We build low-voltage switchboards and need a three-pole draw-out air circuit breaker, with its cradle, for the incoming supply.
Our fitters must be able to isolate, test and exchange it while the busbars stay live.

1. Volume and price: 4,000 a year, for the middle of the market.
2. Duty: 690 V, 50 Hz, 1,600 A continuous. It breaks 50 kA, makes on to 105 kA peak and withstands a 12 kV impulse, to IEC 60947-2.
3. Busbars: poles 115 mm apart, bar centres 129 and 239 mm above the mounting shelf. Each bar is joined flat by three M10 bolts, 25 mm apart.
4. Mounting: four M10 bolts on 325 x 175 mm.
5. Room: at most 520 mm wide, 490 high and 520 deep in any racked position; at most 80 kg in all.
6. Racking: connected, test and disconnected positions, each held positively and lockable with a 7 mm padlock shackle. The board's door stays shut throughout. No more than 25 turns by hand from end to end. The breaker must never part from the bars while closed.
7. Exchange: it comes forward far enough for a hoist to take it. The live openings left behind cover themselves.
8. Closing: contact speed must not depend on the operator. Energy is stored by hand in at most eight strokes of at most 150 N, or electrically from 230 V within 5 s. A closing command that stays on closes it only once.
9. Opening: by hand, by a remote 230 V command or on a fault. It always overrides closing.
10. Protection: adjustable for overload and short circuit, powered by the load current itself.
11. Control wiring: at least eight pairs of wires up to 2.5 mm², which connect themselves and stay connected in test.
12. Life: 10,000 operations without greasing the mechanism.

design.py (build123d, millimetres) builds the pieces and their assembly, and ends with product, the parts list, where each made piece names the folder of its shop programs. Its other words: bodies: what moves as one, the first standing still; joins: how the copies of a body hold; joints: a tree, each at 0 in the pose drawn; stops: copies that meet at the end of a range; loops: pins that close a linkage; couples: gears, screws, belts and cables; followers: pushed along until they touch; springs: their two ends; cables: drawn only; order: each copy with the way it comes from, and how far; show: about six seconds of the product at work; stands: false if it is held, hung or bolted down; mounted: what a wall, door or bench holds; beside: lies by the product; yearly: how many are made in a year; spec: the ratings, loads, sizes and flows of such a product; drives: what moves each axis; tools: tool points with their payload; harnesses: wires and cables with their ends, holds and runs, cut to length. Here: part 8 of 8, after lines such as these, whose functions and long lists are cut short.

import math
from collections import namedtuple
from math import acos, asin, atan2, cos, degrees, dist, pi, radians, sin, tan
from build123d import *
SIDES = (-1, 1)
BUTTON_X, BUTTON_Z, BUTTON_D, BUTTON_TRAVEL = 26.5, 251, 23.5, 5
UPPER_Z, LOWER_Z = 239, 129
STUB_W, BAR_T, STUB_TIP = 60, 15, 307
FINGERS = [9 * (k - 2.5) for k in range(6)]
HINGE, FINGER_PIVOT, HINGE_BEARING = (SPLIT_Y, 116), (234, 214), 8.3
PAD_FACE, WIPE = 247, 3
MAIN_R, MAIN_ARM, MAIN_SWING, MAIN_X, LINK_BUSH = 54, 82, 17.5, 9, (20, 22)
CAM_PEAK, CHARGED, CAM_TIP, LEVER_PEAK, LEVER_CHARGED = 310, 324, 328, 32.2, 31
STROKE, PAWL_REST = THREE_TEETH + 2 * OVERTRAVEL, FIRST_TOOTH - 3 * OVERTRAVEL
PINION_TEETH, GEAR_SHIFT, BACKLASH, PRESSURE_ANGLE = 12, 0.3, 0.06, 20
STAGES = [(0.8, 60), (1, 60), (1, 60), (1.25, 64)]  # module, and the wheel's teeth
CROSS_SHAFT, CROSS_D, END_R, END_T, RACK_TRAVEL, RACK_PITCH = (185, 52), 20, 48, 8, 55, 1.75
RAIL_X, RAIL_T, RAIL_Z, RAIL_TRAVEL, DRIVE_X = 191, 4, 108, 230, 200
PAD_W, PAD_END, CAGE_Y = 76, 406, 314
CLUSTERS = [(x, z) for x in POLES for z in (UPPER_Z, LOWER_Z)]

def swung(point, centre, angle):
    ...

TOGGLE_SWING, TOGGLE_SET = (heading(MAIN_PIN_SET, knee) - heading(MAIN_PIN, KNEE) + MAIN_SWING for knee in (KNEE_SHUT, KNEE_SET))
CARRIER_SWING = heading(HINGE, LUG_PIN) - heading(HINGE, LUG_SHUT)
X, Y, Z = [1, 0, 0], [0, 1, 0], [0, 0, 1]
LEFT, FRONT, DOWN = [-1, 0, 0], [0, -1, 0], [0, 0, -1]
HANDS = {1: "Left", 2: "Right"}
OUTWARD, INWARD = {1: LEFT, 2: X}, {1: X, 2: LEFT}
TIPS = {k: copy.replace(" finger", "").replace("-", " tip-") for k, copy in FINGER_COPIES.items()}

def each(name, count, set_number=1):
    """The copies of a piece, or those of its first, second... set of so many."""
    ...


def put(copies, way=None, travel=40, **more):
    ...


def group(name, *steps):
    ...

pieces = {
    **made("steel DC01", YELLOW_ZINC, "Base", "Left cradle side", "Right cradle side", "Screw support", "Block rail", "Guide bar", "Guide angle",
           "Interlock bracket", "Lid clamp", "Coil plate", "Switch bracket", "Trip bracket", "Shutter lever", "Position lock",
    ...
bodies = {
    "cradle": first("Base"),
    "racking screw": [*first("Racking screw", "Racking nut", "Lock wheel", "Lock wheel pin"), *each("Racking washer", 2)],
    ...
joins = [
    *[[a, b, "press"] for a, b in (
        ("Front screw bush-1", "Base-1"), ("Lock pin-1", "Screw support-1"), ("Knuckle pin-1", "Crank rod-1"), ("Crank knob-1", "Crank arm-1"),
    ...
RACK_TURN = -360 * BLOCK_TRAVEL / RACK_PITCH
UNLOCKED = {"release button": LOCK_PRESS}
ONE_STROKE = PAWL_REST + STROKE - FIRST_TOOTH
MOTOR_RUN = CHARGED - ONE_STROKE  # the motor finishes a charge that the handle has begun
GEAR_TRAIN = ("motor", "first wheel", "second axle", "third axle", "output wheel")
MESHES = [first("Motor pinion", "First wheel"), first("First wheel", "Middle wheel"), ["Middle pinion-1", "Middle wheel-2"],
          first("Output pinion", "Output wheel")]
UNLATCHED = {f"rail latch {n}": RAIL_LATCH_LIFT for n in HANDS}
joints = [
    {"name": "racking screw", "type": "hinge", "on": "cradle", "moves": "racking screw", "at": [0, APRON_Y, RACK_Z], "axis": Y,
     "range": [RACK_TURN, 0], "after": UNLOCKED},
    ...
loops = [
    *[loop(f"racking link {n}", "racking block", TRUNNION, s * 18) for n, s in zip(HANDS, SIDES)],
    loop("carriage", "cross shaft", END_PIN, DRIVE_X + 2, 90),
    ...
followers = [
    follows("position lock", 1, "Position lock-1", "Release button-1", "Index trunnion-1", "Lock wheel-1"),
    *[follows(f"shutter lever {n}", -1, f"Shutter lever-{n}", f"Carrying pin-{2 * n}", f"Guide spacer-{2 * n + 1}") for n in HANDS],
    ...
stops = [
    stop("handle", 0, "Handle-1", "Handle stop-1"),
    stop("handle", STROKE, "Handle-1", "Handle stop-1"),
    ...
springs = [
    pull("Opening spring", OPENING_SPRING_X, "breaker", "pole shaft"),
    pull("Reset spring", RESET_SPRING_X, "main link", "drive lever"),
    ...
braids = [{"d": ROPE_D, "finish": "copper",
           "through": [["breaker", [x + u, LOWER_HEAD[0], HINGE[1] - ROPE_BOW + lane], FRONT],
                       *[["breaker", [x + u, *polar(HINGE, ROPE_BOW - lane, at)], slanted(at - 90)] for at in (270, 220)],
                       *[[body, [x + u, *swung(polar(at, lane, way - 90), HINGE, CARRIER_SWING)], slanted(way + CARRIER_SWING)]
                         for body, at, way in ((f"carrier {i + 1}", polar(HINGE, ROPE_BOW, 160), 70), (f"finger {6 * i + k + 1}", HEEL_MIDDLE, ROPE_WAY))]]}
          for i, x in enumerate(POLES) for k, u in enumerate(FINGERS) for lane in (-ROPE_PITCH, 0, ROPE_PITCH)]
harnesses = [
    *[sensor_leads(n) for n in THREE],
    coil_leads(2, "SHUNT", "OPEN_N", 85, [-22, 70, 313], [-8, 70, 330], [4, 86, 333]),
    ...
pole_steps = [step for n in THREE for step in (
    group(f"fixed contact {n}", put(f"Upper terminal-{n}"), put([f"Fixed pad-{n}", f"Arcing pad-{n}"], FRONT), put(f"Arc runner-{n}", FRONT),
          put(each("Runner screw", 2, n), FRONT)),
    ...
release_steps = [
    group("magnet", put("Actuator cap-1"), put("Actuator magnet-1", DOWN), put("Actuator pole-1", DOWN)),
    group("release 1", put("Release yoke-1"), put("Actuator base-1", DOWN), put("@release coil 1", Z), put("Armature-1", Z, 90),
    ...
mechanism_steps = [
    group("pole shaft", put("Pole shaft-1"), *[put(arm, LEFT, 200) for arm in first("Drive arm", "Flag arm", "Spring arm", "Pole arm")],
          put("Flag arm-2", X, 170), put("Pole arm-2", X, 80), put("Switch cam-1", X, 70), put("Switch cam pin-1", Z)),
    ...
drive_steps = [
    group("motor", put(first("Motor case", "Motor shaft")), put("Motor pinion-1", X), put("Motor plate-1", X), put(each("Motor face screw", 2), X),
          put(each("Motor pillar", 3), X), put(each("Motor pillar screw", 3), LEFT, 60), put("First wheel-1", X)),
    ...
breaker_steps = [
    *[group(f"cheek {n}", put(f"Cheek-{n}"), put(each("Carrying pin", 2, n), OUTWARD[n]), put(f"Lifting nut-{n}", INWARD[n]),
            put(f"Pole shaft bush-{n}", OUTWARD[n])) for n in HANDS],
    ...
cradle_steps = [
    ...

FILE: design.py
    put("Earth bolt-1", path=[[45, 0, 0], [0, 100, 0]]), put("Earth nut-1", LEFT), put("@interlock bracket", FRONT, 80),
    put(each("Interlock screw", 2), X),
    *[put(f"@rail {n}", path=[[-22 * s, 0, 0], [0, -415, 0]]) for n, s in zip(HANDS, SIDES)],
    *[put(each("Rail roller", 2, n), INWARD[n]) for n in HANDS], put(each("Rail clip", 4), Z, 310),
    *[put(f"Rail latch spring-{n}", path=[[3.5 * s, 0, 0], [0, 33, 0], [0, 0, 300]]) for n, s in zip(HANDS, SIDES)],
    put("@racking panel", FRONT, 70), put(each("Panel screw", 3), FRONT), *[put(f"Spacer screw-{n + 2}", OUTWARD[n]) for n in HANDS],
    put("Padlock slide-1", FRONT, 65), put("Padlock pin-1", path=[[-45, 0, 0], [0, 25, 0], [0, 0, 380]]),
]

final_steps = [
    put("@breaker", Z, 330),  # clusters and control contacts are lined up on it
    *[step for n, s in zip(HANDS, SIDES) for step in (
        put(f"Shutter lever-{n}", path=[[-6.5 * s, 0, 0], [0, 0, 280]]), put([f"Shutter clip-{n}", *each("Guide spacer", 2, n + 1)], Z, 270),
        put(f"@keeper {n}", path=[[0, 30, 0], [0, 0, 280]]), put(each("Keeper screw", 2, n), OUTWARD[n]))],
    put("Earth leaf-1", Y, 180), put(each("Earth leaf screw", 2), LEFT),
    *[put(each(name, 2), path=[[12, 0, 0], [0, 105, 0]]) for name in ("Earth leaf washer", "Earth leaf nut")],
    put("@terminal support", Y, 100), *[put(each("Support screw", 3, n), OUTWARD[n], 45) for n in HANDS],
    put(each("Shutter spring", 2), path=[[0, 15, 0], [0, 0, 300]]),
    put("@block rail", Z, 50), *[put(each("Block rail screw", 2, n), OUTWARD[n]) for n in HANDS],
    put("Shield-1", FRONT, 70), put(each("Shield screw", 2), FRONT, 50),
    group("crank", put("Crank rod-1"), put("Crank arm-1", FRONT), put(each("Knuckle washer", 2), Z), put("Knuckle pin-1", X),
          put("Crank knob-1", FRONT)), put("@crank", FRONT, 195),
    put("Door frame-1", X),
]

product = {
    "name": "Three-pole draw-out air circuit breaker",
    "yearly": 4000,
    "pieces": pieces,
    "bodies": bodies,
    "joins": joins,
    "joints": joints,
    "loops": loops,
    "couples": [{"follows": "racking block", "drive": "racking screw", "ratio": -RACK_PITCH / 360,
                 "between": ["Racking block-1", "Racking screw-1"]},
                *[{"follows": GEAR_TRAIN[stage], "drive": GEAR_TRAIN[stage + 1], "ratio": -STAGES[stage][1] / PINION_TEETH, "between": MESHES[stage]}
                  for stage in (3, 2, 1, 0)]],
    "stops": stops,
    "followers": followers,
    "springs": springs,
    "cables": braids,
    "harnesses": harnesses,
    "drives": [{"joint": "output wheel", "by": ["Motor case-1", "Motor shaft-1"], "rated": 25, "peak": 40, "speed": 90, "brake": False}],
    "tools": [{"on": TIPS[8], "at": [FINGERS[1], *swung((PAD_FACE + WIPE, UPPER_Z), HINGE, CARRIER_SWING)],
               "payload_kg": 0}],
    "order": pole_steps + release_steps + mechanism_steps + drive_steps + breaker_steps + cradle_steps + final_steps,
    "show": [
        {"move": {"handle": STROKE, "camshaft": ONE_STROKE}, "seconds": 0.6},
        {"move": {"handle": 0, "output wheel": MOTOR_RUN}, "seconds": 1},
        {"move": {"main link": -MAIN_SWING, "pole shaft": 0}, "seconds": 0.2},
        {"move": {"close button": BUTTON_TRAVEL, "closing coil": BUTTON_TRAVEL}, "seconds": 0.2},
        {"move": {"main link": -MAIN_SWING, "toggle": TOGGLE_SET - 6, "camshaft": CAM_TIP + 8 - MOTOR_RUN}, "seconds": 0.1},  # the cam's pin passes the latch
        {"move": {"main link": -MAIN_SWING, "toggle": TOGGLE_SWING, "camshaft": CAM_TIP + 14 - MOTOR_RUN}, "seconds": 0.2},
        {"move": {"camshaft": 360 - MOTOR_RUN, "close button": 0, "closing coil": 0}, "seconds": 0.3},
        {"move": {"open button": BUTTON_TRAVEL}, "seconds": 0.2},
        {"move": {"main link": 0, "toggle": TOGGLE_SWING}, "seconds": 0.15},
        {"move": {"main link": 0, "toggle": 0}, "seconds": 0.15},
        {"move": {"open button": 0, **UNLOCKED}, "seconds": 0.2},
        {"move": {"racking screw": RACK_TURN}, "seconds": 1.3, "steady": True},
        {"move": {"release button": 0, **UNLATCHED}, "seconds": 0.2},
        {"move": {"rails": RAIL_TRAVEL}, "seconds": 1.2},
    ],
    "stands": False,
    "mounted": ["Base-1"],
    "beside": ["Door frame-1"],
    "spec": {
        "grams": 70000,
        "volts": 690, "amps": 1600, "hz": 50, "ka": 50, "bil_kv": 12, "watts_lost": 390, "cooling": "AN", "ip": "IP00",  # the switchboard encloses it
        "mates": [*[[copy, "lug M10", [x, PAD_END - 12.5, z + BAR_T / 2], Z] for copy, (x, z) in zip(each("Rear terminal", 6), CLUSTERS)],
                  ["Earth bolt-1", "stud M10"]],
        "swap": {"pull": FRONT, "grip": "Right rail-1", "release": "latch", "live": False, "tools": True},
        "work": [{"drive": "racking screw", "by": "hand", "out": "carriage", "travel": RACK_TRAVEL, "newtons": 1250}],
        "loads": [{"joint": "handle", "newtons": 250},
                  {"on": "Rear terminal-3", "newtons": 2000, "way": X, "at": [0, PAD_END - 12.5, UPPER_Z]}],  # between the phases at 105 kA peak
    },
}
